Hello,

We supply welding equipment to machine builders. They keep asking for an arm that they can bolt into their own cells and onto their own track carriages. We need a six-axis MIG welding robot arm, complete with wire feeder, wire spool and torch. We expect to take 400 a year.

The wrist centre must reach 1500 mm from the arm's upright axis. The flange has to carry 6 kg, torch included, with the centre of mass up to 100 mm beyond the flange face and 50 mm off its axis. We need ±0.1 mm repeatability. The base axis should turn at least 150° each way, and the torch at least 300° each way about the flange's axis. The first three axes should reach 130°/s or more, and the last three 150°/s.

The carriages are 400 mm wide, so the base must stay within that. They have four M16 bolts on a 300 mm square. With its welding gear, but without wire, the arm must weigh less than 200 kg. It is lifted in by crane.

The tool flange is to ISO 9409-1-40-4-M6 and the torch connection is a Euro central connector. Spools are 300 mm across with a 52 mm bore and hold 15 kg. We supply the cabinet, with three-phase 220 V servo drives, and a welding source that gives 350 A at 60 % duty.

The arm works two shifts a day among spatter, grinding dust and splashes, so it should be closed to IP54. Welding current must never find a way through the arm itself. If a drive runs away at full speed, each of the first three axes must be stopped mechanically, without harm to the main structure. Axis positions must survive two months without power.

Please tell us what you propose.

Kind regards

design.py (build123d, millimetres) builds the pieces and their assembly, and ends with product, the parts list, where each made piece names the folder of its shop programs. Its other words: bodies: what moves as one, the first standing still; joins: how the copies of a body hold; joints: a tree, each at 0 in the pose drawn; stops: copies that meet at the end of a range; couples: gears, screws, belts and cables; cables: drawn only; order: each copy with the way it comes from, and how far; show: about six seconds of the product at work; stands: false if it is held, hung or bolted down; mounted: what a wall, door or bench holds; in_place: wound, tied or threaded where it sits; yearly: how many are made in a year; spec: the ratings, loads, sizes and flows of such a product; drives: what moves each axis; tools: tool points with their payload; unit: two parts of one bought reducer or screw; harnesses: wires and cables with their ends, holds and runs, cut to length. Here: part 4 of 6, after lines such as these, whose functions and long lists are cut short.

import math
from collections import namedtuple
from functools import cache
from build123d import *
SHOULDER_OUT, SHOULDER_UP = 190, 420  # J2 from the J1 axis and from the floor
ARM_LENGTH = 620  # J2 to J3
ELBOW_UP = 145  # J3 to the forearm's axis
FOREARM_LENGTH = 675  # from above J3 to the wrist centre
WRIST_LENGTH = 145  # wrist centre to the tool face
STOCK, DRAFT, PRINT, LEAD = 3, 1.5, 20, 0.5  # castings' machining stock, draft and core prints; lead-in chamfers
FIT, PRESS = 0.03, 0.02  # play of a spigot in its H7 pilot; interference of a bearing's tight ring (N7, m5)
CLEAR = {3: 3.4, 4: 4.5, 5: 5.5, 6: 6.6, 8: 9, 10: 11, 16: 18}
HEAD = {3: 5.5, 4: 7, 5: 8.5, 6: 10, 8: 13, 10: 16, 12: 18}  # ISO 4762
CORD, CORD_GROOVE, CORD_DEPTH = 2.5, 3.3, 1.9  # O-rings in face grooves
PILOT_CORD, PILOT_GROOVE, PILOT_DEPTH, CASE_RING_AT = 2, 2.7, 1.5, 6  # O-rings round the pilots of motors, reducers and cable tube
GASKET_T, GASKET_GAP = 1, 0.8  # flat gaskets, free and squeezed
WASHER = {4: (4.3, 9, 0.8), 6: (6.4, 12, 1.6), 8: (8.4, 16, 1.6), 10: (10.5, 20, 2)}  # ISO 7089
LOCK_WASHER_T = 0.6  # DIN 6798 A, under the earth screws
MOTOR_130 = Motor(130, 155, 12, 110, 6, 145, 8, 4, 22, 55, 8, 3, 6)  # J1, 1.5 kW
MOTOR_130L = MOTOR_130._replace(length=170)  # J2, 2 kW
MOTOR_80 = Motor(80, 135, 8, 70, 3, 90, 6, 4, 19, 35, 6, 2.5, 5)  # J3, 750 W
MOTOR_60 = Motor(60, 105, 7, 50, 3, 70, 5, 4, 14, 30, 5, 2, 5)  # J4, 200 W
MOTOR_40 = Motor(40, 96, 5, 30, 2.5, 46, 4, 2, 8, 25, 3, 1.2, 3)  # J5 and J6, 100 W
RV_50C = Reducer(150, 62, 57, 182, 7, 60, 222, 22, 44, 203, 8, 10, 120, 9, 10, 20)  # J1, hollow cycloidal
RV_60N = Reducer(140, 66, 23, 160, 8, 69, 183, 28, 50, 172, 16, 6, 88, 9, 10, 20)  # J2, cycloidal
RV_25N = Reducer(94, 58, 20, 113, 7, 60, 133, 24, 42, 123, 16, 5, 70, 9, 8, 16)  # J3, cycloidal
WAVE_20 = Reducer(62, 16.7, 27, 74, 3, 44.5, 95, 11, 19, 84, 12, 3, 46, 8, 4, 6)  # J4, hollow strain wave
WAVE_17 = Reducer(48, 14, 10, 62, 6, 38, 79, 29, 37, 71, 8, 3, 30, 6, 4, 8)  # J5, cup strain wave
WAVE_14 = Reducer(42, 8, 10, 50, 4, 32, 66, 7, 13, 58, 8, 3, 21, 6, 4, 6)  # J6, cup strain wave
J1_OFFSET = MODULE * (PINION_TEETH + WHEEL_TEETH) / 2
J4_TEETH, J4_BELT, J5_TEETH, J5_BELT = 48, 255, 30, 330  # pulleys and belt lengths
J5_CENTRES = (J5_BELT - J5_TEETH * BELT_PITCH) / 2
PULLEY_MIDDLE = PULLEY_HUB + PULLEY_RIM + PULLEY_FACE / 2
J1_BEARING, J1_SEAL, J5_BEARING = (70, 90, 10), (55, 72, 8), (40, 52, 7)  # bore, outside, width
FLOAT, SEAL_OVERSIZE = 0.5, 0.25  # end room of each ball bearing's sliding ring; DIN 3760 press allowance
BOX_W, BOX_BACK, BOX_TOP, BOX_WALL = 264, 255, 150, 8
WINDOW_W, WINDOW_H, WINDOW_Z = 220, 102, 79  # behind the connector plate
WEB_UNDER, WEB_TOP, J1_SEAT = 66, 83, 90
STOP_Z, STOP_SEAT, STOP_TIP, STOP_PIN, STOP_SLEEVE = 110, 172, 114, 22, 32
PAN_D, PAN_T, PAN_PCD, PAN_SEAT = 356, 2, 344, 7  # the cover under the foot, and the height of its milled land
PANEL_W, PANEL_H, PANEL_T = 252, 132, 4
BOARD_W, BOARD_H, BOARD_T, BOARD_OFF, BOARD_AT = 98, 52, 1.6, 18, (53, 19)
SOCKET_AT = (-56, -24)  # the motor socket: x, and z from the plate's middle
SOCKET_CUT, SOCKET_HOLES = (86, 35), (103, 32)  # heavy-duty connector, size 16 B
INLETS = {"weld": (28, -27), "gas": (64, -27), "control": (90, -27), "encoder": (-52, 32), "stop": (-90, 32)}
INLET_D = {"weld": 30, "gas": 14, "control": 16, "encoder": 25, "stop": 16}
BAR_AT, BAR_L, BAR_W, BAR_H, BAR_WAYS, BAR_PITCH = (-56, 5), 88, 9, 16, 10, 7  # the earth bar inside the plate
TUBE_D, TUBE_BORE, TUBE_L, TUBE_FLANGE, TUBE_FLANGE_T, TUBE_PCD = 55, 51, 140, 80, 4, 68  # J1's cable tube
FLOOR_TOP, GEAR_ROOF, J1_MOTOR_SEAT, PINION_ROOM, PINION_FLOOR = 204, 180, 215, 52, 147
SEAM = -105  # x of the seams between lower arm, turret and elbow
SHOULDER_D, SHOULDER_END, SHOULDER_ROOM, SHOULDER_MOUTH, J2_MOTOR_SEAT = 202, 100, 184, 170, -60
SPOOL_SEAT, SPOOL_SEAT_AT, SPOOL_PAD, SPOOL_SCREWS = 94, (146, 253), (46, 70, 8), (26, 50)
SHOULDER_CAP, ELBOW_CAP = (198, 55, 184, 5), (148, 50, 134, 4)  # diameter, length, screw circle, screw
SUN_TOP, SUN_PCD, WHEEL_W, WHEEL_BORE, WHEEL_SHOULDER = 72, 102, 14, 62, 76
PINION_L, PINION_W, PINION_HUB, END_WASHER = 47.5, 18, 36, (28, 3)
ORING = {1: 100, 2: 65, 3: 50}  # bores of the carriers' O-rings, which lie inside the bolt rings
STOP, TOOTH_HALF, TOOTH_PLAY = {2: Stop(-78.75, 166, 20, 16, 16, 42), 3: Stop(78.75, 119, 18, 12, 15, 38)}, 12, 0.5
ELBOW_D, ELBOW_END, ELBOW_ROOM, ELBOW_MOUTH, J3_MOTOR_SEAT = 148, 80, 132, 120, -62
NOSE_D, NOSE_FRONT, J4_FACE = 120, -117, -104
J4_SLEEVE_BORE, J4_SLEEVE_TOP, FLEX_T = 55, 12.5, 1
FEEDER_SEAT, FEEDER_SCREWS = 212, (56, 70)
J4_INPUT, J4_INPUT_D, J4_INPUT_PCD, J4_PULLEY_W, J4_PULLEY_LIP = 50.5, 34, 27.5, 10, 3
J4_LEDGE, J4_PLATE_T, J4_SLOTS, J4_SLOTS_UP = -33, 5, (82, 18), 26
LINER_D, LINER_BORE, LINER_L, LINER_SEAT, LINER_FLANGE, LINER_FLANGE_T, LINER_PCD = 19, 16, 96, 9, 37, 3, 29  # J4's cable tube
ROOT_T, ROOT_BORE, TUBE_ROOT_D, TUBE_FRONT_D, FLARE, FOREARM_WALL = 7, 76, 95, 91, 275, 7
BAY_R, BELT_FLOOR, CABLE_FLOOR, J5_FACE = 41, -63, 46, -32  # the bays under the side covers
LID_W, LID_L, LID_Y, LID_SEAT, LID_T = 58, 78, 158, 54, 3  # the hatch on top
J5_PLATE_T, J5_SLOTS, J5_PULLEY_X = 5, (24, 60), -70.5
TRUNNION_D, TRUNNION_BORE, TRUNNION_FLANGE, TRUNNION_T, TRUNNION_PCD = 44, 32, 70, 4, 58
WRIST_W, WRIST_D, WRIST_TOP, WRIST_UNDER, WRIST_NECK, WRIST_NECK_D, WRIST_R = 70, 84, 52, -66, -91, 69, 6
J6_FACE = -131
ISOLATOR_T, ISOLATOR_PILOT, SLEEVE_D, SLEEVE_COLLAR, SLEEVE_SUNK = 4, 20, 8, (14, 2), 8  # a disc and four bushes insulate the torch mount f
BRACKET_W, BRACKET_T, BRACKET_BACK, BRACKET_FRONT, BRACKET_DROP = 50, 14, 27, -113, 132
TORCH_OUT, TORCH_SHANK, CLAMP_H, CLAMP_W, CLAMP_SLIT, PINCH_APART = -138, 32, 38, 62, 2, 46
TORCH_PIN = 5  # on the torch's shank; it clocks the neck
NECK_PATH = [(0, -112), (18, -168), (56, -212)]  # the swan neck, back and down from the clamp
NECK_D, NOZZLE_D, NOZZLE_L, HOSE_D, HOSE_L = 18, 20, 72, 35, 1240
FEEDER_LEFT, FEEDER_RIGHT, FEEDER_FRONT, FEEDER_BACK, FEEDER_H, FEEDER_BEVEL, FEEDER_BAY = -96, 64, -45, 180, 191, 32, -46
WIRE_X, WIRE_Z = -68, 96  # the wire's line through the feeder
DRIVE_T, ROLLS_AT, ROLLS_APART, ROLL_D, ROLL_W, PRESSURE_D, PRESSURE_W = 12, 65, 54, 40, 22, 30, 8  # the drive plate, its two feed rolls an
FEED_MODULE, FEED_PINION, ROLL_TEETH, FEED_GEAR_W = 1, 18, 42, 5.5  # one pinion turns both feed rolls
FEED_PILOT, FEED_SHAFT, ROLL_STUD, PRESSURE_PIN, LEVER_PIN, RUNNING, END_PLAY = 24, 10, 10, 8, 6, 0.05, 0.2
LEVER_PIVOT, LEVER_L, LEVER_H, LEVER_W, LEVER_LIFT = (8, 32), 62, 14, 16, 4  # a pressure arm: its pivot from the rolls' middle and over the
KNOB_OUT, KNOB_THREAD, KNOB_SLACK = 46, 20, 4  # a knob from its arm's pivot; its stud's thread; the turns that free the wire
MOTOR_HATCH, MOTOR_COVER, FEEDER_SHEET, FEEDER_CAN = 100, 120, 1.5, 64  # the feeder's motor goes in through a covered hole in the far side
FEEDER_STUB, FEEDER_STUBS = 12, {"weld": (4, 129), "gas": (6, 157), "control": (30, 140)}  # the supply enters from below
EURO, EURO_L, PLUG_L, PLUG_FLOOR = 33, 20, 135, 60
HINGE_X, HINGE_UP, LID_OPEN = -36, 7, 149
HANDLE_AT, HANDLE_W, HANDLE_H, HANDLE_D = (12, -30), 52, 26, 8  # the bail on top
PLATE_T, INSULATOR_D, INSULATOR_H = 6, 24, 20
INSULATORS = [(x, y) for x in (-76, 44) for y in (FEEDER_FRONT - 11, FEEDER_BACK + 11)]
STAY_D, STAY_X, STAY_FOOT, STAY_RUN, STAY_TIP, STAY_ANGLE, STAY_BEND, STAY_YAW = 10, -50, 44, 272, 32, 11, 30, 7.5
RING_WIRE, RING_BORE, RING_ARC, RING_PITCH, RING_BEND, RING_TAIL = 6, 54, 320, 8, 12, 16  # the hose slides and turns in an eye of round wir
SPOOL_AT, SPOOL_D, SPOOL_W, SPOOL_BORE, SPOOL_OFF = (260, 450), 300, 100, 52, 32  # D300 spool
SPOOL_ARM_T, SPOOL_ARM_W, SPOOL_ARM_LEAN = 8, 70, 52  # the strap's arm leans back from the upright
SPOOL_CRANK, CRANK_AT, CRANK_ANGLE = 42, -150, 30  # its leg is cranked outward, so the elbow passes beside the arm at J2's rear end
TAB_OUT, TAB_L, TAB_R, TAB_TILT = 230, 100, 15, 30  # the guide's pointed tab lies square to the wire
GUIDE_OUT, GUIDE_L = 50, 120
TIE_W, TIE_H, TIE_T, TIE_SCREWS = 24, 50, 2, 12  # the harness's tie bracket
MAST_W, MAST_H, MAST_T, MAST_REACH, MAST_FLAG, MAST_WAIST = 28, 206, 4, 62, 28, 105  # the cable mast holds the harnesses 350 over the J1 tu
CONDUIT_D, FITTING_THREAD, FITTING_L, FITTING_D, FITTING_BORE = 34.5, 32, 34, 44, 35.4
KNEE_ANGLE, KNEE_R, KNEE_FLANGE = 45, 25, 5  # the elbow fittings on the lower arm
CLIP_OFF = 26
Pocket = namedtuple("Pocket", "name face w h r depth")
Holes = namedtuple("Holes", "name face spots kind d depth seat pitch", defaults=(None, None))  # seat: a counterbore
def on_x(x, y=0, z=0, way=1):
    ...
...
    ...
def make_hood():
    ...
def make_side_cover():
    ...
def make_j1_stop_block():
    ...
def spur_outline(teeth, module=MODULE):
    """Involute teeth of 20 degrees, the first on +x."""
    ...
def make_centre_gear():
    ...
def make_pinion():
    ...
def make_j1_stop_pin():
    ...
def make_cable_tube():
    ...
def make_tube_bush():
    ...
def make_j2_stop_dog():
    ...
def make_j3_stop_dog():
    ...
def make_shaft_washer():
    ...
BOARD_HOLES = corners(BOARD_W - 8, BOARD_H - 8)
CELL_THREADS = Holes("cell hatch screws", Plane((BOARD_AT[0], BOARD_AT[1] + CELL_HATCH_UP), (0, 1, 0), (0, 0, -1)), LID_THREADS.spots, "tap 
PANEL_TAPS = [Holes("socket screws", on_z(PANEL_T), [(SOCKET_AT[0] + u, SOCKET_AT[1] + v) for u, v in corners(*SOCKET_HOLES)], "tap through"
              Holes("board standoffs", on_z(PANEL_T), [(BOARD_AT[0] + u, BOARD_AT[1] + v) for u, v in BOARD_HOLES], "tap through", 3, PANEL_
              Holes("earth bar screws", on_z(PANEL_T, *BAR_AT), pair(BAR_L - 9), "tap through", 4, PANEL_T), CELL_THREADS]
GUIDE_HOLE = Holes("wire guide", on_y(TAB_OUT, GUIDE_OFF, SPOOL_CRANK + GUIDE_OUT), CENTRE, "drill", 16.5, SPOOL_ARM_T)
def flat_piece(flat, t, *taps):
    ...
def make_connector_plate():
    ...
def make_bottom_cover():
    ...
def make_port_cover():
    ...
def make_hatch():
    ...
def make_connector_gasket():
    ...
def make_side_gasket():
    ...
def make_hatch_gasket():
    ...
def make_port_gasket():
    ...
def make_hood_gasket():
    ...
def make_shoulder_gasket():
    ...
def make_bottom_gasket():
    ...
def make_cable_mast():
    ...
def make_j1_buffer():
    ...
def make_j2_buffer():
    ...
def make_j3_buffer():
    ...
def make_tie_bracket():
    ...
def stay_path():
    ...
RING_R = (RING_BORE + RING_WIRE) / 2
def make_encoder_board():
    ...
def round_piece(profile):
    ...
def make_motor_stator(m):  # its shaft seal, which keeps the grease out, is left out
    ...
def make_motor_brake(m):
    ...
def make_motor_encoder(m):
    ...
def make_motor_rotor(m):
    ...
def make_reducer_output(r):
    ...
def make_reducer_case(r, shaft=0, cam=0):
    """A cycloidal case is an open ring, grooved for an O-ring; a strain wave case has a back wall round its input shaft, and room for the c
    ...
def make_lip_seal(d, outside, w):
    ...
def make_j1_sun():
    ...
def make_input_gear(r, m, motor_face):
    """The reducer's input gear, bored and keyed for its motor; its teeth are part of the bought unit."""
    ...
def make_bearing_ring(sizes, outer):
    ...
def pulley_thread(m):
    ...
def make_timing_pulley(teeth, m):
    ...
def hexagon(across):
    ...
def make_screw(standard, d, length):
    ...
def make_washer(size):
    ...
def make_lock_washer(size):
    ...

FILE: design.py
def make_insulating_bush():
    (collar, t), length = SLEEVE_COLLAR, BRACKET_T - SLEEVE_SUNK + ISOLATOR_T - 1
    return round_piece([(6.2, -length), (SLEEVE_D, -length), (SLEEVE_D, 0), (collar, 0), (collar, t), (6.2, t)])


def make_oring(d, cord=PILOT_CORD):
    with BuildPart() as seal:
        Torus((d + cord) / 2, cord / 2)
    return seal.part


def make_grease_plug():
    with BuildPart() as plug:
        turned([(0, -8), (9, -8), (10, -7.5), (10, 0), (14, 0), (14, 3), (0, 3)])
        prism(hexagon(5), on_z(3), -5, mode=Mode.SUBTRACT)
    return plug.part


def make_standoff(d, length, stud):
    with BuildPart() as post:
        prism(hexagon(HEAD[d]), Plane.XY, length)
        prism(disc(d), Plane.XY, -stud)
        prism(disc(d), on_z(length), -2 * d, mode=Mode.SUBTRACT)
    return post.part


def make_insulator():
    return round_piece([(0, -PLATE_T), (6, -PLATE_T), (6, 0), (INSULATOR_D - 4, 0), (INSULATOR_D, 7), (INSULATOR_D, INSULATOR_H - 7), (INSULATOR_D - 4, INSULATOR_H),
                        (6, INSULATOR_H), (6, INSULATOR_H - 9), (0, INSULATOR_H - 9)])


def make_conduit_fitting():
    with BuildPart() as fitting:
        prism(hexagon(FITTING_D - 5) - disc(FITTING_THREAD), Plane.XY, 8)
        turned([(26, -12), (FITTING_THREAD, -12), (FITTING_THREAD, 8), (FITTING_D, 8, 2), (FITTING_D, FITTING_L, 3), (FITTING_BORE, FITTING_L), (FITTING_BORE, 12), (26, 12)])
    return fitting.part


KNEE_AXIS = Axis((0, KNEE_R, KNEE_FLANGE), (-1, 0, 0))
KNEE_END = Pos(KNEE_AXIS.position) * Rot(-KNEE_ANGLE, 0, 0) * Pos(0, -KNEE_R, 0)


def make_conduit_elbow():
    """Its socket leans toward +y."""
    with BuildPart() as elbow:
        turned([(26, -12), (FITTING_THREAD, -12), (FITTING_THREAD, 0), (FITTING_D, 0), (FITTING_D, KNEE_FLANGE), (26, KNEE_FLANGE)])
        revolve(on_z(KNEE_FLANGE) * (disc(FITTING_D - 6) - disc(26)), KNEE_AXIS, KNEE_ANGLE)
        turned([(26, 0), (FITTING_D, 0, 2), (FITTING_D, FITTING_L - 8, 3), (FITTING_BORE, FITTING_L - 8), (FITTING_BORE, 4), (26, 4)], Plane(KNEE_END))
    return elbow.part


def make_p_clip():
    with BuildPart() as clip:
        turned(sleeve(CONDUIT_D, CONDUIT_D + 6, -7.5, 7.5), on_y(0, -CLIP_OFF, CONDUIT_D / 2 + 3))
        prism(Pos(7.5 - (CLIP_OFF + 6.5) / 2, 0) * slab(CLIP_OFF + 6.5, 14, 3) - disc(6.4), Plane.XY, 2)
    return clip.part


def make_panel_socket():
    """A heavy-duty bulkhead housing with its four modules and the pegs for the plug's locking levers; the plate's outer face is z = 0."""
    w, h = SOCKET_CUT
    with BuildPart() as socket:
        prism(slab(SOCKET_HOLES[0] + 10, 43, 4), Plane.XY, 4)
        prism(slab(w + 7, 43, 5), Plane.XY, 28)
        prism(slab(w - 1, h - 1, 2), Plane.XY, -12)
        pocket(Pocket("mouth", on_z(28), w, h + 1, 3, 12))
        drill(Holes("screws", on_z(4), corners(*SOCKET_HOLES), "drill", CLEAR[4], 4), Holes("contacts", on_z(16), LIGHT_CONTACTS, "flat", 2.5, 6),
              Holes("contacts", on_z(16), HEAVY_CONTACTS + [EARTH_CONTACT], "flat", 4, 6))
        for x in (-26, 26):
            prism(disc(6), on_y(-24.5, x, 20), 4)
            prism(disc(6), on_y(20.5, x, 20), 4)
    return socket.part


HEAVY_CONTACTS = [(x, y) for x in (-22.5, -7.5) for y in (-9, 0, 9)]
LIGHT_CONTACTS = [(x + 4 * (k // 4 - 1), 6 * (k % 4 - 1.5)) for x in (7.5, 22.5) for k in range(12)]
EARTH_CONTACT = (-37, 0)
BAR_HOLES = Holes("terminals", on_z(BAR_H), [(BAR_PITCH * (k - (BAR_WAYS - 1) / 2), 0) for k in range(BAR_WAYS)], "flat", 4.5, 10)


def make_earth_bar():
    with BuildPart() as bar:
        prism(slab(BAR_L, BAR_W, 1), Plane.XY, BAR_H)
        drill(BAR_HOLES, Holes("screws", BAR_HOLES.face, PANEL_TAPS[2].spots, "drill", CLEAR[4], BAR_H))
        for x, _ in BAR_HOLES.spots:
            prism(disc(5), on_y(BAR_W / 2, x, BAR_H - 3), 3)
    return bar.part


def make_inlet(d, out):
    """A round bulkhead socket; the plate's outer face is z = 0."""
    return round_piece([(0, -14), (d, -14), (d, 0), (d + 8, 0), (d + 8, 5), (d + 2, 5), (d + 2, out), (d / 2, out), (d / 2, 2), (0, 2)])


def make_lock_nut(d):
    with BuildPart() as nut:
        prism(hexagon(d + 5) - disc(d), Plane.XY, 4)
    return nut.part


# ---------------------------------------------------------------- Bought: wire feeder, from the point of its underside above J3
def feeder_section(wall):
    return outline([(FEEDER_LEFT, wall), (FEEDER_RIGHT - wall, wall), (FEEDER_RIGHT - wall, FEEDER_H - 22), (FEEDER_RIGHT - 22, FEEDER_H - wall),
                    (FEEDER_LEFT + FEEDER_BEVEL - wall, FEEDER_H - wall), (FEEDER_LEFT, FEEDER_H - FEEDER_BEVEL)])


HINGES = (FEEDER_FRONT + 45, FEEDER_BACK - 45)
DRIVE_X = FEEDER_BAY - DRIVE_T
ROLLS, PIVOTS, STUDS = ([ROLLS_AT - off, ROLLS_AT + off] for off in (ROLLS_APART / 2, LEVER_PIVOT[0], LEVER_PIVOT[0] + KNOB_OUT))
ROLL_Z, PIVOT_Z = WIRE_Z - ROLL_D / 2, WIRE_Z + LEVER_PIVOT[1]
KNOB_Z = PIVOT_Z + LEVER_H / 2
PRESSURE_AT = (ROLLS_APART / 2 - LEVER_PIVOT[0], PRESSURE_D / 2 - LEVER_PIVOT[1])
FEEDER_SHAFT = (ROLLS_AT, ROLL_Z - math.sqrt((FEED_MODULE * (FEED_PINION + ROLL_TEETH)) ** 2 - ROLLS_APART ** 2) / 2)
DRIVE_HOLES = Holes("drive screws", on_x(DRIVE_X, *FEEDER_SHAFT, -1), ring(70, 3, -90), "drill", CLEAR[6], DRIVE_T + 3)
GEARHEAD_THREADS = Holes("drive screws", on_z(0, way=-1), DRIVE_HOLES.spots, "tap", 6, 13)
MOTOR_COVER_THREADS = Holes("cover screws", on_x(FEEDER_RIGHT, *FEEDER_SHAFT), corners(MOTOR_HATCH, MOTOR_HATCH), "tap through", 4, 8)
LATCH_FACE = on_x(FEEDER_LEFT - HINGE_X, (FEEDER_FRONT + FEEDER_BACK) / 2, 37 - HINGE_UP - FEEDER_H, -1)
LATCH_THREADS = Holes("latch screws", LATCH_FACE, [(0, -18), (0, 18)], "tap", 3, 8)


def make_feeder_case():
    length = FEEDER_BACK - FEEDER_FRONT
    with BuildPart() as case:
        prism(feeder_section(0), on_y(FEEDER_BACK, way=-1), length)
        prism(outline(sleeve(FEEDER_LEFT - 1, FEEDER_BAY, 8, FEEDER_H + 1)), on_y(FEEDER_BACK - 6, way=-1), length - 12, mode=Mode.SUBTRACT)  # the open bay
        prism(feeder_section(2).split(on_x(FEEDER_BAY + 3)), on_y(FEEDER_BACK - 2, way=-1), length - 4, mode=Mode.SUBTRACT)  # motor room
        prism(disc(FEED_PILOT), on_x(FEEDER_BAY, *FEEDER_SHAFT), 3, mode=Mode.SUBTRACT)
        prism(disc(MOTOR_HATCH), MOTOR_COVER_THREADS.face, -2, mode=Mode.SUBTRACT)
        for nut in spots(MOTOR_COVER_THREADS):
            prism(disc(9), Plane(nut), -MOTOR_COVER_THREADS.depth)
        drill(DRIVE_HOLES, MOTOR_COVER_THREADS)
        prism(disc(12), on_y(FEEDER_BACK, WIRE_X, WIRE_Z, -1), length, mode=Mode.SUBTRACT)
        for x, y in INSULATORS:
            prism(slab(26, 24, 3) - disc(CLEAR[6]), on_z(0, x, y), 3)
        for name, (x, y) in FEEDER_STUBS.items():
            prism(disc(INLET_D[name]), on_z(0, x, y), -FEEDER_STUB)
        for y in HINGES:
            for side in (-15, 7):
                prism(slab(10, HINGE_UP + 10, 5), on_y(y + side, HINGE_X, FEEDER_H + HINGE_UP / 2), 8)
            prism(disc(4), on_y(y - 8, HINGE_X, FEEDER_H + HINGE_UP), 16)
        with BuildLine(on_y(HANDLE_AT[1], HANDLE_AT[0], FEEDER_H, -1), mode=Mode.PRIVATE) as bail:
            FilletPolyline((-HANDLE_W / 2, 0), (-HANDLE_W / 2, HANDLE_H), (HANDLE_W / 2, HANDLE_H), (HANDLE_W / 2, 0), radius=12)
        sweep(on_z(FEEDER_H, HANDLE_AT[0] - HANDLE_W / 2, HANDLE_AT[1]) * disc(HANDLE_D), bail.wire())
    return case.part


def make_feeder_lid():
    """Drawn shut, from the hinge's axis."""
    left, top, low = FEEDER_LEFT - HINGE_X, -HINGE_UP, -HINGE_UP - FEEDER_H
    with BuildPart() as lid:
        prism(outline([(-9, top), (left + FEEDER_BEVEL, top), (left, top - FEEDER_BEVEL), (left, low), (left - 1.5, low), (left - 1.5, top - FEEDER_BEVEL + 0.6),
                       (left + FEEDER_BEVEL - 0.6, top + 1.5), (-9, top + 1.5)]), on_y(FEEDER_BACK, way=-1), FEEDER_BACK - FEEDER_FRONT)
        for y in HINGES:
            prism(outline([(-22, top + 1), (-8, top + 1), (0, -3), (0, 3), (-22, top + 4)]) + disc(10) - disc(4), on_y(y + 6.9, way=-1), 13.8)
        drill(Holes("latch screws", LATCH_FACE.offset(1.5), LATCH_THREADS.spots, "drill", CLEAR[3], 1.5))
    return lid.part


def make_feeder_cover():
    holes = Holes("cover screws", on_z(FEEDER_SHEET), MOTOR_COVER_THREADS.spots, "drill", CLEAR[4], FEEDER_SHEET)
    return flat_piece(slab(MOTOR_COVER, MOTOR_COVER, 10), FEEDER_SHEET, holes)


def make_feeder_latch():
    with BuildPart() as latch:
        prism(slab(30, 56, 6), on_x(*LATCH_FACE.origin), 11, 5)
        drill(LATCH_THREADS)
    return latch.part


def make_feeder_drive():
    """The drive plate, with the studs for rolls, pressure arms and knobs, the wire guides and the Euro socket."""
    wire = DRIVE_X - WIRE_X
    collar, head = wire - LEVER_W / 2 - END_PLAY, wire + LEVER_W / 2 + END_PLAY
    with BuildPart() as drive:
        prism(slab(170, 104, 10), on_x(FEEDER_BAY, 52, WIRE_Z - 10, -1), DRIVE_T)
        for y in ROLLS:
            turned([(0, 0), (ROLL_STUD - RUNNING, 0), (ROLL_STUD - RUNNING, ROLL_W), (20, ROLL_W), (18, ROLL_W + 4), (0, ROLL_W + 4)], on_x(DRIVE_X, y, ROLL_Z, -1))
        for y in PIVOTS:
            turned([(0, 0), (10, 0), (10, collar), (LEVER_PIN - RUNNING, collar), (LEVER_PIN - RUNNING, head), (10, head), (10, head + 2), (0, head + 2)], on_x(DRIVE_X, y, PIVOT_Z, -1))
        for y in STUDS:
            prism(slab(12, 18, 3), on_x(DRIVE_X, y, WIRE_Z + 1, -1), wire + 7)
            prism(disc(6), on_z(WIRE_Z, WIRE_X, y), KNOB_Z + KNOB_THREAD - WIRE_Z)
        turned([(0, FEEDER_FRONT - EURO_L), (EURO, FEEDER_FRONT - EURO_L), (EURO, FEEDER_FRONT - 8), (44, FEEDER_FRONT - 8), (44, FEEDER_FRONT), (12, FEEDER_FRONT),
                (12, ROLLS[0] - 34), (5, ROLLS[0] - 16), (0, ROLLS[0] - 16)], on_y(0, WIRE_X, WIRE_Z))
        turned([(0, ROLLS[1] + 16), (5, ROLLS[1] + 16), (12, ROLLS[1] + 30), (12, FEEDER_BACK - 14), (40, FEEDER_BACK - 14, 3), (40, FEEDER_BACK - 6),
                (12, FEEDER_BACK - 6), (12, FEEDER_BACK + 12), (0, FEEDER_BACK + 12)], on_y(0, WIRE_X, WIRE_Z))
        prism(disc(3), on_y(FEEDER_FRONT - EURO_L, WIRE_X, WIRE_Z), FEEDER_BACK + 12 - FEEDER_FRONT + EURO_L, mode=Mode.SUBTRACT)
        drill(DRIVE_HOLES, Holes("motor's pilot", DRIVE_HOLES.face, CENTRE, "drill", FEED_PILOT, DRIVE_T))
    return drive.part


def make_feed_roll():
    """A roll on its gear, from the drive plate; the 1.2 mm wire lies in its V groove."""
    wire, top = DRIVE_X - WIRE_X, ROLL_W - END_PLAY
    with BuildPart() as roll:
        prism(spur_outline(ROLL_TEETH, FEED_MODULE) - disc(ROLL_STUD), on_z(END_PLAY), FEED_GEAR_W)
        turned([(ROLL_STUD, END_PLAY + FEED_GEAR_W), (ROLL_D, END_PLAY + FEED_GEAR_W), (ROLL_D, wire - 1), (ROLL_D - 3.4, wire), (ROLL_D, wire + 1),
                (ROLL_D, top - LEAD), (ROLL_D - 1, top), (ROLL_STUD, top)])
    return roll.part


def make_feeder_pinion():
    """The gear motor's output shaft, from the drive plate; its collar runs in the gearhead."""
    shaft, collar = FEED_SHAFT - RUNNING, -DRIVE_HOLES.depth - 14 - END_PLAY
    with BuildPart() as pinion:
        prism(spur_outline(FEED_PINION, FEED_MODULE), on_z(END_PLAY), FEED_GEAR_W)
        turned([(0, END_PLAY), (shaft, END_PLAY), (shaft, collar), (20, collar), (20, collar - 6), (0, collar - 6)])
    return pinion.part


def make_pressure_arm():
    """From its pivot, along +x; its roll runs between two cheeks."""
    (x, y), half = PRESSURE_AT, LEVER_H / 2
    with BuildPart() as arm:
        prism(outline([(0, half), (LEVER_L, half, 2), (LEVER_L, -half, 4), (x + 13, -half, 4), (x + 7, y - 8, 6), (x - 7, y - 8, 6), (x - 13, -half, 4), (0, -half)]) + disc(LEVER_H),
              on_z(-LEVER_W / 2), LEVER_W)
        prism(disc(PRESSURE_D + 3) - disc(PRESSURE_PIN - RUNNING), on_z(-PRESSURE_W / 2 - END_PLAY, x, y), PRESSURE_W + 2 * END_PLAY, mode=Mode.SUBTRACT)
        prism(slab(10, CLEAR[6], CLEAR[6] / 2), on_y(-half, KNOB_OUT), LEVER_H, mode=Mode.SUBTRACT)
        drill(Holes("pivot", on_z(LEVER_W / 2), CENTRE, "drill", LEVER_PIN, LEVER_W))
    return arm.part


def make_pressure_roll():
    return round_piece(sleeve(PRESSURE_PIN, PRESSURE_D, -PRESSURE_W / 2, PRESSURE_W / 2))


def make_feeder_knob():  # the spring inside it is left out
    return round_piece([(6, 0), (20, 0), (20, 38, 3), (0, 38), (0, 24), (6, 24)])


def make_feeder_motor():
    collar_room = 20 + 2 * END_PLAY
    with BuildPart() as motor:
        turned([(FEED_SHAFT, -12), (FEED_PILOT - FIT, -12), (FEED_PILOT - FIT, 0), (90, 0), (90, 34), (FEEDER_CAN, 34), (FEEDER_CAN, 98, 5), (0, 98),
                (0, collar_room), (21, collar_room), (21, 14), (FEED_SHAFT, 14)])
        drill(GEARHEAD_THREADS)
    return motor.part


# ---------------------------------------------------------------- Bought: spool, hub, wire guide and torch
def make_spool():
    return round_piece([(SPOOL_BORE, 0), (SPOOL_D, 0), (SPOOL_D, 3), (204, 3), (204, SPOOL_W - 3), (SPOOL_D, SPOOL_W - 3), (SPOOL_D, SPOOL_W), (198, SPOOL_W), (198, 3),
                        (SPOOL_BORE + 8, 3), (SPOOL_BORE + 8, SPOOL_W), (SPOOL_BORE, SPOOL_W)])


def make_spool_axle():
    end = SPOOL_OFF + SPOOL_W
    return round_piece([(10, 0), (90, 0), (90, 14), (20, 14), (20, end), (30, end), (30, end + 6), (0, end + 6), (0, 22), (10, 22)])


def make_spool_hub():
    end = SPOOL_OFF + SPOOL_W
    return round_piece([(20.1, 14), (90, 14), (90, SPOOL_OFF), (SPOOL_BORE - 0.4, SPOOL_OFF), (SPOOL_BORE - 0.4, end - 2), (48, end - 2), (48, end + 16), (34, end + 16), (34, end), (20.1, end)])


def make_spool_nut():
    with BuildPart() as nut:
        turned([(48, 0), (72, 0), (68, 18, 3), (48, 18)])
        drill(Holes("grips", on_z(18), ring(76, 8), "flat", 12, 14))
    return nut.part


def make_wire_guide():
    """It is all plastic, since the wire is live; its mouth is a trumpet."""
    mouth = -SPOOL_ARM_T - 12
    return round_piece([(13, mouth), (16, mouth), (16, 0), (26, 0), (26, 12), (18, 26), (10, GUIDE_L), (3, GUIDE_L), (3, mouth + 10, 30)])


def make_torch_body():
    """Collision sensor with its switch box, and the shank that the clamp holds; z = 0 is the clamp's underside."""
    with BuildPart() as body:
        turned([(0, NECK_PATH[0][1] - 6), (44, NECK_PATH[0][1] - 6, 4), (58, -100, 10), (62, 0, 3), (TORCH_SHANK, 0), (TORCH_SHANK, CLAMP_H + 2), (0, CLAMP_H + 2)])
        prism(slab(32, 66, 6), on_x(-20, 0, -36, -1), 26, 3)
        prism(disc(TORCH_PIN), on_y(0, 0, CLAMP_H / 2), TORCH_SHANK / 2 + 5)
    return body.part


def make_torch_plug():
    """The hose's Euro plug with its nut and bend guard, from the socket's face."""
    return round_piece([(0, 0), (EURO, 0), (EURO, -11), (52, -11), (52, 18, 3), (46, 18), (48, 50, 200), (HOSE_D + 10, PLUG_L), (HOSE_D + 7, PLUG_L),
                        (HOSE_D + 7, PLUG_FLOOR), (0, PLUG_FLOOR)])


def make_torch_nut():
    with BuildPart() as nut:
        prism(hexagon(27), on_z(CLAMP_H + 2), 16)
        prism(disc(26), on_z(CLAMP_H + 2), 24)
    return nut.part


def neck_line():
    with BuildLine(Plane.YZ) as line:
        FilletPolyline((0, NECK_PATH[0][1] - 6), (0, NECK_PATH[0][1] - 20), *NECK_PATH[1:], radius=40)
    return line.wire()


def make_torch_neck():  # the ways for wire and gas through the bought plug, body and neck are left out
    with BuildPart() as neck:
        sweep(on_z(NECK_PATH[0][1] - 6) * disc(NECK_D), neck_line())
    return neck.part


def make_torch_nozzle():
    """Gas nozzle, diffuser and M6 contact tip, from the neck's end."""
    return round_piece([(1.2, 0), (NOZZLE_D + 2, 0), (NOZZLE_D + 2, 14), (NOZZLE_D, 15), (NOZZLE_D, NOZZLE_L - 16), (17, NOZZLE_L), (14, NOZZLE_L), (16, NOZZLE_L - 16), (16, 30),
                        (8, 30), (8, NOZZLE_L - 8), (4, NOZZLE_L), (1.2, NOZZLE_L)])


# ---------------------------------------------------------------- Places in the product
def at(plane, turn=0):
    return plane.location * Rot(0, 0, turn)


FLOOR = Location()
SHOULDER = Pos(0, -SHOULDER_OUT, SHOULDER_UP)
ELBOW = SHOULDER * Pos(0, 0, ARM_LENGTH)
WRIST = ELBOW * Pos(0, -FOREARM_LENGTH, ELBOW_UP)
TOOL = WRIST * Pos(0, 0, -WRIST_LENGTH)
BRACKET = TOOL * Pos(0, 0, -ISOLATOR_T)
TORCH = BRACKET * Pos(0, TORCH_OUT, -BRACKET_DROP)
NOZZLE = TORCH * Plane((0, *NECK_PATH[-1]), (1, 0, 0), Vector(0, *NECK_PATH[-1]) - Vector(0, *NECK_PATH[-2])).location
FEEDER_PLATE = ELBOW * Pos(0, 0, FEEDER_SEAT)
FEEDER = FEEDER_PLATE * Pos(0, 0, PLATE_T + INSULATOR_H)
FEEDER_LID = FEEDER * Pos(HINGE_X, 0, FEEDER_H + HINGE_UP) * Rot(0, LID_OPEN, 0)
FEEDER_INLET = {name: FEEDER * at(on_z(0, x, y, -1)) for name, (x, y) in FEEDER_STUBS.items()}
TORCH_PLUG = FEEDER * at(on_y(FEEDER_FRONT - EURO_L, WIRE_X, WIRE_Z, -1))
FEEDER_PINION = FEEDER * at(DRIVE_HOLES.face)
ROLL_MESH = [math.degrees(math.atan2(FEEDER_SHAFT[1] - ROLL_Z, y - ROLLS_AT)) for y in ROLLS]
FEED_ROLLS = [FEEDER * at(on_x(DRIVE_X, y, ROLL_Z, -1), a + 180 + (a * FEED_PINION - 180) / ROLL_TEETH) for y, a in zip(ROLLS, ROLL_MESH)]
PRESSURE_ARMS = [FEEDER * at(on_x(WIRE_X, y, PIVOT_Z, side), 90 - 90 * side) for y, side in zip(PIVOTS, (-1, 1))]
PRESSURE_ROLLS = [arm * Pos(*PRESSURE_AT) for arm in PRESSURE_ARMS]
KNOBS = [FEEDER * Pos(WIRE_X, y, KNOB_Z) for y in STUDS]
STAY = FEEDER_PLATE * Pos(STAY_X, FEEDER_FRONT - STAY_FOOT - 2, PLATE_T + STAY_D / 2) * Rot(0, 0, STAY_YAW)
HOSE_RING = STAY * Pos(stay_path() @ 1) * Pos(RING_BEND, RING_WIRE / 2, (STAY_D + RING_WIRE) / 2 + RING_R)
SPOOL = at(on_x(SPOOL_SEAT + SPOOL_CRANK + SPOOL_ARM_T, *SPOOL_AT))
SPOOL_BRACKET = at(on_x(SPOOL_SEAT, *SPOOL_AT), -TAB_TILT)
GUIDE = SPOOL_BRACKET * at(GUIDE_HOLE.face)
PANEL = at(on_y(BOX_BACK + GASKET_GAP + PANEL_T, 0, WINDOW_Z, -1))
BOARD = PANEL * Pos(*BOARD_AT, PANEL_T + BOARD_OFF)
SOCKET, EARTH_BAR = PANEL * Pos(*SOCKET_AT) * Rot(180, 0, 0), PANEL * at(PANEL_TAPS[2].face)
INLET = {name: PANEL * Pos(x, z) * Rot(180, 0, 0) for name, (x, z) in INLETS.items()}
REDUCER = {1: at(on_z(J1_SEAT), -90), 2: SHOULDER * at(on_x(SEAM - RV_60N.far)), 3: ELBOW * at(on_x(SEAM - RV_25N.far)),
           4: ELBOW * at(on_y(J4_FACE, 0, ELBOW_UP)), 5: WRIST * at(on_x(J5_FACE, way=-1)), 6: WRIST * at(on_z(J6_FACE))}

MOTOR = {1: at(on_z(J1_MOTOR_SEAT, 0, J1_OFFSET, -1), 90), 2: SHOULDER * at(on_x(J2_MOTOR_SEAT, way=-1)), 3: ELBOW * at(on_x(J3_MOTOR_SEAT, way=-1), -90),
         4: ELBOW * at(on_y(J4_LEDGE + J4_PLATE_T, 0, J4_MOTOR_UP, -1), 90), 5: WRIST * at(on_x(BELT_FLOOR, J5_CENTRES, 0, -1)), 6: WRIST * at(on_z(WRIST_NECK, way=-1), -90)}
MOTOR_OF = {1: MOTOR_130, 2: MOTOR_130L, 3: MOTOR_80, 4: MOTOR_60, 5: MOTOR_40, 6: MOTOR_40}
REDUCER_OF = {1: RV_50C, 2: RV_60N, 3: RV_25N, 4: WAVE_20, 5: WAVE_17, 6: WAVE_14}
WHEEL = at(on_z(J1_SEAT + SUN_TOP), 90)
PINION_AT = Pos(0, J1_OFFSET, J1_MOTOR_SEAT - MOTOR_130.pilot_h - 2 - PINION_L)
HUB = REDUCER[4] * Rot(180, 0, 0)
J4_DRIVEN = REDUCER[4] * Pos(0, 0, J4_INPUT)
J4_DRIVER = MOTOR[4] * Pos(0, 0, J4_LEDGE + J4_PLATE_T - J4_FACE - J4_INPUT - J4_PULLEY_W / 2 - PULLEY_MIDDLE)
J5_PULLEYS = [WRIST * at(on_x(J5_PULLEY_X, y, 0, -1)) for y in (J5_CENTRES, 0)]
J6_HOUSING_AT = WRIST * Pos(0, 0, WRIST_NECK)
ON_GASKET = Pos(0, 0, GASKET_GAP)
HOOD_AT, SHOULDER_CAP_AT, ELBOW_CAP_AT = at(DECK.face) * ON_GASKET, at(SHOULDER_RIM.face) * ON_GASKET, ELBOW * at(ELBOW_RIM.face, 45) * ON_GASKET
BACK_COVER = ELBOW * at(BACK_THREADS.face) * ON_GASKET
SIDE_COVERS = [WRIST * at(land.face.offset(GASKET_GAP)) for land in FORK_LANDS]
TIE_BRACKET, MAST = at(BASE_TIE.face, -90), at(TURRET_TIE.face)
HATCHES = [WRIST * at(LID_LAND.face), ELBOW * at(BELT_WINDOW.face, 90), PANEL * at(CELL_THREADS.face)]
PORT_AT = [SHOULDER * at(land.face, turn) for land, turn in zip(PORT_LANDS, (0, 180))]
KNEES = [place * Pos(0, 0, GASKET_GAP + LID_T) for place in PORT_AT]
CLIPS = [SHOULDER * at(h.face, 180) for h in CLIP_THREADS] + [BACK_COVER * at(BACK_CLIP_THREAD.face, -90)]
FITTINGS = [*spots(OUTLET_THREADS), ELBOW * at(BOSS_FACE.face)]
DOGS = {n: REDUCER[n] * at(on_z(REDUCER_OF[n].near), stop.at) * Rot(180, 0, 0) for n, stop in STOP.items()}
BUFFERS = {n: [SHOULDER * at(g.face.offset(-g.depth), g.start), SHOULDER * at(g.face, g.end) * Rot(180, 0, 0)] for n, g in ((2, J2_HUB.stop), (3, J3_HUB.stop))}
J1_STOP = at(STOP_WAY.face)


def over(place, holes, lift=0):
    """Where the screws of a pattern bear: on its face or in its counterbores, or lifted by what they clamp."""
    return [place * spot for spot in spots(holes, lift - (holes.seat[1] if holes.seat else 0))]


def case_screws(n, side):
    r = REDUCER_OF[n]
    return [REDUCER[n] * Pos(x, y, r.far if side > 0 else r.near) * Rot(90 - 90 * side, 0, 0) for x, y in case_ring(r)]


def motor_screws(n):
    return [MOTOR[n] * Pos(x, y, -MOTOR_OF[n].flange) * Rot(180, 0, 0) for x, y in motor_ring(MOTOR_OF[n])]


GREASE_PLUGS = [p for place, port in ((FLOOR, BASE_PORT), (FLOOR, J1_PORT), (FLOOR, J2_PORT), (SHOULDER, J2_HUB.port), (SHOULDER, J3_HUB.port), (ELBOW, J3_PORT))
                for p in over(place, port)]
CAP, BUTTON, GRUB, WASHER_T, DOWN = "ISO4762", "ISO7380", "ISO4026", WASHER[4][2], Rot(180, 0, 0)
INSULATING_BUSHES = over(BRACKET, BRACKET_HOLES)
# Every screw but the earth, pinch and latch screws goes in with medium thread locker; those of the reducers and the forearm are class 12.9.
SCREWS = {  # standard, thread, length, places
    "J1 carrier bolt": (CAP, 10, 40, over(FLOOR, J1_CARRIER_HOLES)),
    "J1 case bolt": (CAP, 10, 40, case_screws(1, -1)),
    "J1 motor screw": (CAP, 8, 25, motor_screws(1)),
    "J1 stop screw": (CAP, 10, 40, over(J1_STOP, BLOCK_HOLES)),
    "Centre gear screw": (CAP, 5, 16, over(WHEEL, WHEEL_HOLES)),
    "Pinion screw": (CAP, 6, 16, [PINION_AT * Pos(0, 0, -END_WASHER[1]) * DOWN]),
    "Cable tube screw": (CAP, 4, 12, over(FLOOR, TUBE_THREADS, TUBE_FLANGE_T)),
    "Base tie screw": (CAP, 4, 10, over(FLOOR, BASE_TIE, TIE_T)),
    "Turret tie screw": (CAP, 5, 12, over(FLOOR, TURRET_TIE, MAST_T)),
    "Earth screw": (CAP, 5, 10, over(FLOOR, EARTH_THREAD, LOCK_WASHER_T)),
    "Bottom cover screw": (BUTTON, 4, 8, over(FLOOR, PAN_THREADS, GASKET_GAP + PAN_T)),
    "Connector plate screw": (CAP, 5, 12, over(FLOOR, PANEL_THREADS, GASKET_GAP + PANEL_T)),
    "Socket screw": (CAP, 4, 8, [SOCKET * Pos(u, v, 4) for u, v in corners(*SOCKET_HOLES)]),
    "Earth bar screw": (CAP, 4, 20, over(PANEL, PANEL_TAPS[2], BAR_H)),
    "Board screw": (CAP, 3, 6, [BOARD * Pos(u, v, BOARD_T) for u, v in BOARD_HOLES]),
    "Cell hatch screw": (CAP, 3, 8, over(PANEL, CELL_THREADS, GASKET_GAP + LID_T)),
    "Hood screw": (CAP, 5, 16, over(HOOD_AT, HOOD_HOLES)),
    "J2 case bolt": (CAP, 6, 50, over(DOGS[2], dog_holes(2, RV_60N)[1])),
    "J2 stop screw": (CAP, 6, 75, over(DOGS[2], dog_holes(2, RV_60N)[0])),
    "J2 motor screw": (CAP, 8, 25, motor_screws(2)),
    "J2 draw bolt": (CAP, 6, 40, [REDUCER[2] * Pos(0, 0, 10) * DOWN]),
    "J2 carrier bolt": (CAP, 10, 45, over(SHOULDER, J2_HUB.bolts, WASHER[10][2])),
    "Shoulder cap screw": (CAP, 5, 20, over(SHOULDER_CAP_AT, cap_cuts(*SHOULDER_CAP)[2])),
    "Port screw": (BUTTON, 4, 12, [p for h in PORT_THREADS for p in over(SHOULDER, h, GASKET_GAP + LID_T)]),
    "Arm earth screw": (CAP, 4, 6, over(SHOULDER, BOND_THREAD, LOCK_WASHER_T)),
    "Clip screw": (CAP, 6, 12, [clip * Pos(0, 0, 2) for clip in CLIPS]),
    "J3 case bolt": (CAP, 5, 40, over(DOGS[3], dog_holes(3, RV_25N)[1])),
    "J3 stop screw": (CAP, 5, 65, over(DOGS[3], dog_holes(3, RV_25N)[0])),
    "J3 motor screw": (CAP, 6, 20, motor_screws(3)),
    "J3 draw bolt": (CAP, 5, 50, [REDUCER[3] * Pos(0, 0, 10) * DOWN]),
    "J3 carrier bolt": (CAP, 8, 40, over(SHOULDER, J3_HUB.bolts, WASHER[8][2])),
    "Elbow cap screw": (CAP, 4, 20, over(ELBOW_CAP_AT, cap_cuts(*ELBOW_CAP)[2])),
    "J4 case screw": (CAP, 3, 16, case_screws(4, -1)),
    "J4 pulley screw": (CAP, 3, 14, over(J4_DRIVEN, J4_PULLEY_HOLES)),
    "J4 motor screw": (CAP, 5, 12, motor_screws(4)),
    "J4 plate screw": (CAP, 4, 16, over(ELBOW, J4_PLATE_THREADS, J4_PLATE_T + WASHER_T)),
    "Pulley set screw": (GRUB, 4, 5, over(J4_DRIVER, pulley_thread(MOTOR_60), -1) + [over(p, pulley_thread(MOTOR_40), -1)[0] for p in J5_PULLEYS]),
    "J4 cap screw": (CAP, 4, 16, over(HUB, J4_CAP_HOLES)),
    "J4 hub screw": (CAP, 4, 16, over(HUB, HUB_HOLES)),
    "J4 output screw": (CAP, 4, 35, over(HUB, SPACER_HOLES, FLEX_T)),
    "Liner screw": (BUTTON, 3, 10, over(HUB, LINER_THREADS, FLEX_T + LINER_FLANGE_T)),
    "Back cover screw": (CAP, 4, 20, over(BACK_COVER, BACK_COVER_HOLES)),
    "Forearm screw": (CAP, 4, 14, over(HUB, HUB_THREADS, FLEX_T + ROOT_T)),
    "Forearm earth screw": (CAP, 4, 6, over(WRIST, FOREARM_BOND, LOCK_WASHER_T)),
    "Belt hatch screw": (CAP, 3, 8, over(ELBOW, BELT_LID_THREADS, GASKET_GAP + LID_T)),
    "J5 case screw": (CAP, 3, 14, case_screws(5, 1)),
    "J5 output screw": (CAP, 4, 12, [p * DOWN for p in over(WRIST, J5_OUTPUT_HOLES, -J5_OUTPUT_HOLES.depth)]),
    "J5 motor screw": (CAP, 4, 10, motor_screws(5)),
    "J5 plate screw": (CAP, 4, 14, over(WRIST, J5_PLATE_THREADS, J5_PLATE_T + WASHER_T)),
    "Trunnion screw": (BUTTON, 4, 12, over(WRIST, TRUNNION_THREADS, TRUNNION_T)),
    "Belt cover screw": (CAP, 4, 20, over(SIDE_COVERS[0], SIDE_COVER_HOLES)),
    "Cable cover screw": (CAP, 4, 20, over(SIDE_COVERS[1], SIDE_COVER_HOLES)),
    "Hatch screw": (CAP, 3, 8, over(WRIST, LID_THREADS, GASKET_GAP + LID_T)),
    "Wrist lid screw": (BUTTON, 3, 8, over(WRIST, WRIST_LID_THREADS, GASKET_GAP + LID_T)),
    "J6 motor screw": (CAP, 4, 12, motor_screws(6)),
    "J6 end screw": (CAP, 3, 12, [REDUCER[6] * Pos(0, 0, WAVE_14.out_l + 0.3) * DOWN]),
    "J6 case screw": (CAP, 3, 40, case_screws(6, -1)),
    "Flange screw": (CAP, 4, 10, over(TOOL, FLANGE_HOLES)),
    "Bracket screw": (BUTTON, 6, 20, [p * Pos(0, 0, SLEEVE_COLLAR[1] + WASHER[6][2]) for p in INSULATING_BUSHES]),
    "Clamp screw": (CAP, 5, 25, over(TORCH, CLAMP_THREADS, BRACKET_T)),
    "Pinch screw": (CAP, 6, 40, over(TORCH, PINCH_HOLES)),
    "Feeder plate screw": (CAP, 8, 20, over(ELBOW, FEEDER_THREADS, PLATE_T)),
    "Feeder screw": (CAP, 6, 10, [FEEDER * Pos(x, y, 3) for x, y in INSULATORS]),
    "Feeder drive screw": (CAP, 6, 25, over(FEEDER, DRIVE_HOLES)),
    "Feeder cover screw": (BUTTON, 4, 8, over(FEEDER, MOTOR_COVER_THREADS, FEEDER_SHEET)),
    "Latch screw": (BUTTON, 3, 8, over(FEEDER_LID, LATCH_THREADS, 1.5)),
    "Spool bracket screw": (CAP, 8, 20, over(FLOOR, SPOOL_THREADS, SPOOL_ARM_T)),
    "Axle bolt": (CAP, 10, 25, [SPOOL * Pos(0, 0, -SPOOL_ARM_T) * DOWN]),
}


def screws(name):
    *size, places = SCREWS[name]
    return [place * make_screw(*size) for place in places]


if __name__ == "__main__":
    stator, brake, encoder, rotor = ({m: make(m) for m in set(MOTOR_OF.values())} for make in (make_motor_stator, make_motor_brake, make_motor_encoder, make_motor_rotor))
    standoff, p_clip, tube_bush = make_standoff(3, BOARD_OFF, PANEL_T), make_p_clip(), make_tube_bush()
    port_gasket, port_cover, conduit_elbow, conduit_nut = make_port_gasket(), make_port_cover(), make_conduit_elbow(), make_lock_nut(FITTING_THREAD)
    grease_plug, washer, insulator, j2_buffer, j3_buffer = make_grease_plug(), make_washer(4), make_insulator(), make_j2_buffer(), make_j3_buffer()
    bracket_washer, insulating_bush = make_washer(6), make_insulating_bush()
    hatch, hatch_gasket = make_hatch(), make_hatch_gasket()
    fitting, side_cover, j5_pulley, knob = make_conduit_fitting(), make_side_cover(), make_timing_pulley(J5_TEETH, MOTOR_40), make_feeder_knob()
    feed_roll, pressure_arm, pressure_roll = make_feed_roll(), make_pressure_arm(), make_pressure_roll()
    j2_washer, j3_washer, side_gasket = make_washer(RV_60N.out_m), make_washer(RV_25N.out_m), make_side_gasket()
    assembly = Compound(children=[
        FLOOR * make_base(),  # Base-1
        at(PAN_THREADS.face) * make_bottom_gasket(),  # Bottom gasket-1
        at(PAN_THREADS.face) * ON_GASKET * make_bottom_cover(),  # Bottom cover-1
        at(EARTH_THREAD.face) * make_lock_washer(EARTH_THREAD.d),  # Earth lock washer-1
        at(BASE_BACK.face) * make_connector_gasket(),  # Connector gasket-1
        PANEL * make_connector_plate(),  # Connector plate-1
        SOCKET * make_panel_socket(),  # Motor socket-1
        EARTH_BAR * make_earth_bar(),  # Earth bar-1
        INLET["encoder"] * make_inlet(INLET_D["encoder"], 22),  # Encoder socket-1
        INLET["encoder"] * Pos(0, 0, -PANEL_T - 4) * make_lock_nut(INLET_D["encoder"]),  # Encoder socket nut-1
        INLET["stop"] * make_inlet(INLET_D["stop"], 14),  # Stop socket-1
        INLET["stop"] * Pos(0, 0, -PANEL_T - 4) * make_lock_nut(INLET_D["stop"]),  # Stop socket nut-1
        INLET["weld"] * make_inlet(INLET_D["weld"], 22),  # Weld socket-1
        INLET["weld"] * Pos(0, 0, -PANEL_T - 4) * make_lock_nut(INLET_D["weld"]),  # Weld socket nut-1
        INLET["gas"] * make_inlet(INLET_D["gas"], 16),  # Gas inlet-1
        INLET["gas"] * Pos(0, 0, -PANEL_T - 4) * make_lock_nut(INLET_D["gas"]),  # Gas inlet nut-1
        INLET["control"] * make_inlet(INLET_D["control"], 14),  # Control socket-1
        INLET["control"] * Pos(0, 0, -PANEL_T - 4) * make_lock_nut(INLET_D["control"]),  # Control socket nut-1
        *[place * standoff for place in over(PANEL, PANEL_TAPS[1])],  # Board standoff
        BOARD * make_encoder_board(),  # Encoder board-1
        Pos(0, 0, WEB_UNDER) * make_cable_tube(),  # Cable tube-1
        Pos(0, 0, WEB_UNDER - TUBE_FLANGE_T) * DOWN * tube_bush,  # Tube bush-1
        Pos(0, 0, WEB_UNDER + TUBE_L) * tube_bush,  # Tube bush-2
        Pos(0, 0, WEB_UNDER + PILOT_DEPTH / 2) * make_oring(TUBE_D),  # Tube O-ring-1
        J1_STOP * make_j1_stop_block(),  # J1 stop block-1
        J1_STOP * make_j1_stop_pin(),  # J1 stop pin-1
        J1_STOP * Pos(0, 0, STOP_TIP - STOP_SEAT) * make_j1_buffer(),  # J1 buffer-1
        TIE_BRACKET * make_tie_bracket(),  # Tie bracket-1
        MAST * make_cable_mast(),  # Cable mast-1
        *[place * grease_plug for place in GREASE_PLUGS],  # Grease plug
        FLOOR * make_turret(),  # Turret-1
        REDUCER[1] * make_j1_sun(),  # J1 sun gear-1
        WHEEL * make_centre_gear(),  # Centre gear-1
        PINION_AT * make_pinion(),  # Pinion-1
        PINION_AT * Pos(0, 0, -END_WASHER[1]) * make_shaft_washer(),  # Shaft washer-1
        Pos(0, 0, GEAR_ROOF) * make_bearing_ring(J1_BEARING, True),  # J1 bearing outer ring-1
        Pos(0, 0, GEAR_ROOF) * make_bearing_ring(J1_BEARING, False),  # J1 bearing inner ring-1
        Pos(0, 0, J1_CASE_SEAT + GEAR_ROOM.steps[3][1]) * DOWN * make_lip_seal(J1_SEAL[0], J1_SEAL[1] + SEAL_OVERSIZE, J1_SEAL[2]),  # Tube seal-1
        at(DECK.face) * make_hood_gasket(),  # Hood gasket-1
        HOOD_AT * make_hood(),  # Hood-1
        at(SHOULDER_RIM.face) * make_shoulder_gasket(),  # Shoulder gasket-1
        SHOULDER_CAP_AT * make_shoulder_cap(),  # Shoulder cap-1
        FITTINGS[0] * fitting,  # Conduit fitting-1
        FITTINGS[2] * fitting,  # Conduit fitting-2
        FITTINGS[1] * fitting,  # Weld conduit fitting-1
        SHOULDER * make_lower_arm(),  # Lower arm-1
        *[place * port_gasket for place in PORT_AT],  # Port gasket
        *[place * ON_GASKET * port_cover for place in PORT_AT],  # Port cover
        *[place * conduit_elbow for place in KNEES],  # Conduit elbow
        *[place * ON_GASKET * DOWN * conduit_nut for place in PORT_AT],  # Conduit nut
        *[place * p_clip for place in CLIPS],  # P-clip
        *[place * j2_buffer for place in BUFFERS[2]],  # J2 buffer
        *[place * j3_buffer for place in BUFFERS[3]],  # J3 buffer
        DOGS[2] * make_j2_stop_dog(),  # J2 stop dog-1
        DOGS[3] * make_j3_stop_dog(),  # J3 stop dog-1
        *[place * j2_washer for place in over(SHOULDER, J2_HUB.bolts)],  # J2 carrier washer
        *[place * j3_washer for place in over(SHOULDER, J3_HUB.bolts)],  # J3 carrier washer
        SHOULDER * at(BOND_THREAD.face) * make_lock_washer(BOND_THREAD.d),  # Arm earth lock washer-1
        REDUCER[2] * make_input_gear(RV_60N, MOTOR_130L, J2_MOTOR_SEAT - SEAM + RV_60N.far),  # J2 input gear-1
        REDUCER[3] * Rot(0, 0, 90) * make_input_gear(RV_25N, MOTOR_80, J3_MOTOR_SEAT - SEAM + RV_25N.far),  # J3 input gear-1
        REDUCER[1] * make_reducer_case(RV_50C),  # J1 reducer case-1
        REDUCER[1] * make_reducer_output(RV_50C),  # J1 reducer output-1
        REDUCER[1] * Pos(0, 0, RV_50C.start) * make_lip_seal(RV_50C.out_d - FIT, RV_50C.out_d + 12, 8),  # J1 lip seal-1
        REDUCER[1] * Pos(0, 0, -CORD_DEPTH / 2) * make_oring(ORING[1], CORD),  # J1 O-ring-1
        REDUCER[1] * Pos(0, 0, RV_50C.far + CASE_RING_AT) * make_oring(RV_50C.body - 2 * PILOT_DEPTH),  # J1 case O-ring-1
        MOTOR[1] * Pos(0, 0, PILOT_DEPTH / 2) * make_oring(MOTOR_OF[1].pilot),  # J1 motor O-ring-1
        REDUCER[2] * make_reducer_case(RV_60N),  # J2 reducer case-1
        REDUCER[2] * make_reducer_output(RV_60N),  # J2 reducer output-1
        REDUCER[2] * Pos(0, 0, RV_60N.start) * make_lip_seal(RV_60N.out_d - FIT, RV_60N.out_d + 12, 8),  # J2 lip seal-1
        REDUCER[2] * Pos(0, 0, -CORD_DEPTH / 2) * make_oring(ORING[2], CORD),  # J2 O-ring-1
        REDUCER[2] * Pos(0, 0, RV_60N.far + CASE_RING_AT) * make_oring(RV_60N.body - 2 * PILOT_DEPTH),  # J2 case O-ring-1
        MOTOR[2] * Pos(0, 0, PILOT_DEPTH / 2) * make_oring(MOTOR_OF[2].pilot),  # J2 motor O-ring-1
        REDUCER[3] * make_reducer_case(RV_25N),  # J3 reducer case-1
        REDUCER[3] * make_reducer_output(RV_25N),  # J3 reducer output-1
        REDUCER[3] * Pos(0, 0, RV_25N.start) * make_lip_seal(RV_25N.out_d - FIT, RV_25N.out_d + 12, 8),  # J3 lip seal-1
        REDUCER[3] * Pos(0, 0, -CORD_DEPTH / 2) * make_oring(ORING[3], CORD),  # J3 O-ring-1
        REDUCER[3] * Pos(0, 0, RV_25N.far + CASE_RING_AT) * make_oring(RV_25N.body - 2 * PILOT_DEPTH),  # J3 case O-ring-1
        MOTOR[3] * Pos(0, 0, PILOT_DEPTH / 2) * make_oring(J3_MOTOR_ORING.pcd - PILOT_CORD),  # J3 motor O-ring-1
        MOTOR[1] * stator[MOTOR_130],  # J1 motor stator-1
        MOTOR[1] * brake[MOTOR_130],  # J1 brake-1
        MOTOR[1] * encoder[MOTOR_130],  # J1 encoder-1
        MOTOR[1] * Rot(0, 0, -90) * rotor[MOTOR_130],  # J1 motor rotor-1
        MOTOR[2] * stator[MOTOR_130L],  # J2 motor stator-1
        MOTOR[2] * brake[MOTOR_130L],  # J2 brake-1
        MOTOR[2] * encoder[MOTOR_130L],  # J2 encoder-1
        MOTOR[2] * rotor[MOTOR_130L],  # J2 motor rotor-1
        MOTOR[3] * stator[MOTOR_80],  # J3 motor stator-1
        MOTOR[3] * brake[MOTOR_80],  # J3 brake-1
        MOTOR[3] * encoder[MOTOR_80],  # J3 encoder-1
        MOTOR[3] * rotor[MOTOR_80],  # J3 motor rotor-1
        MOTOR[4] * stator[MOTOR_60],  # J4 motor stator-1
        MOTOR[4] * brake[MOTOR_60],  # J4 brake-1
        MOTOR[4] * encoder[MOTOR_60],  # J4 encoder-1
        MOTOR[4] * rotor[MOTOR_60],  # J4 motor rotor-1
        MOTOR[5] * stator[MOTOR_40],  # J5 motor stator-1
        MOTOR[5] * brake[MOTOR_40],  # J5 brake-1
        MOTOR[5] * encoder[MOTOR_40],  # J5 encoder-1
        MOTOR[5] * rotor[MOTOR_40],  # J5 motor rotor-1
        MOTOR[6] * stator[MOTOR_40],  # J6 motor stator-1
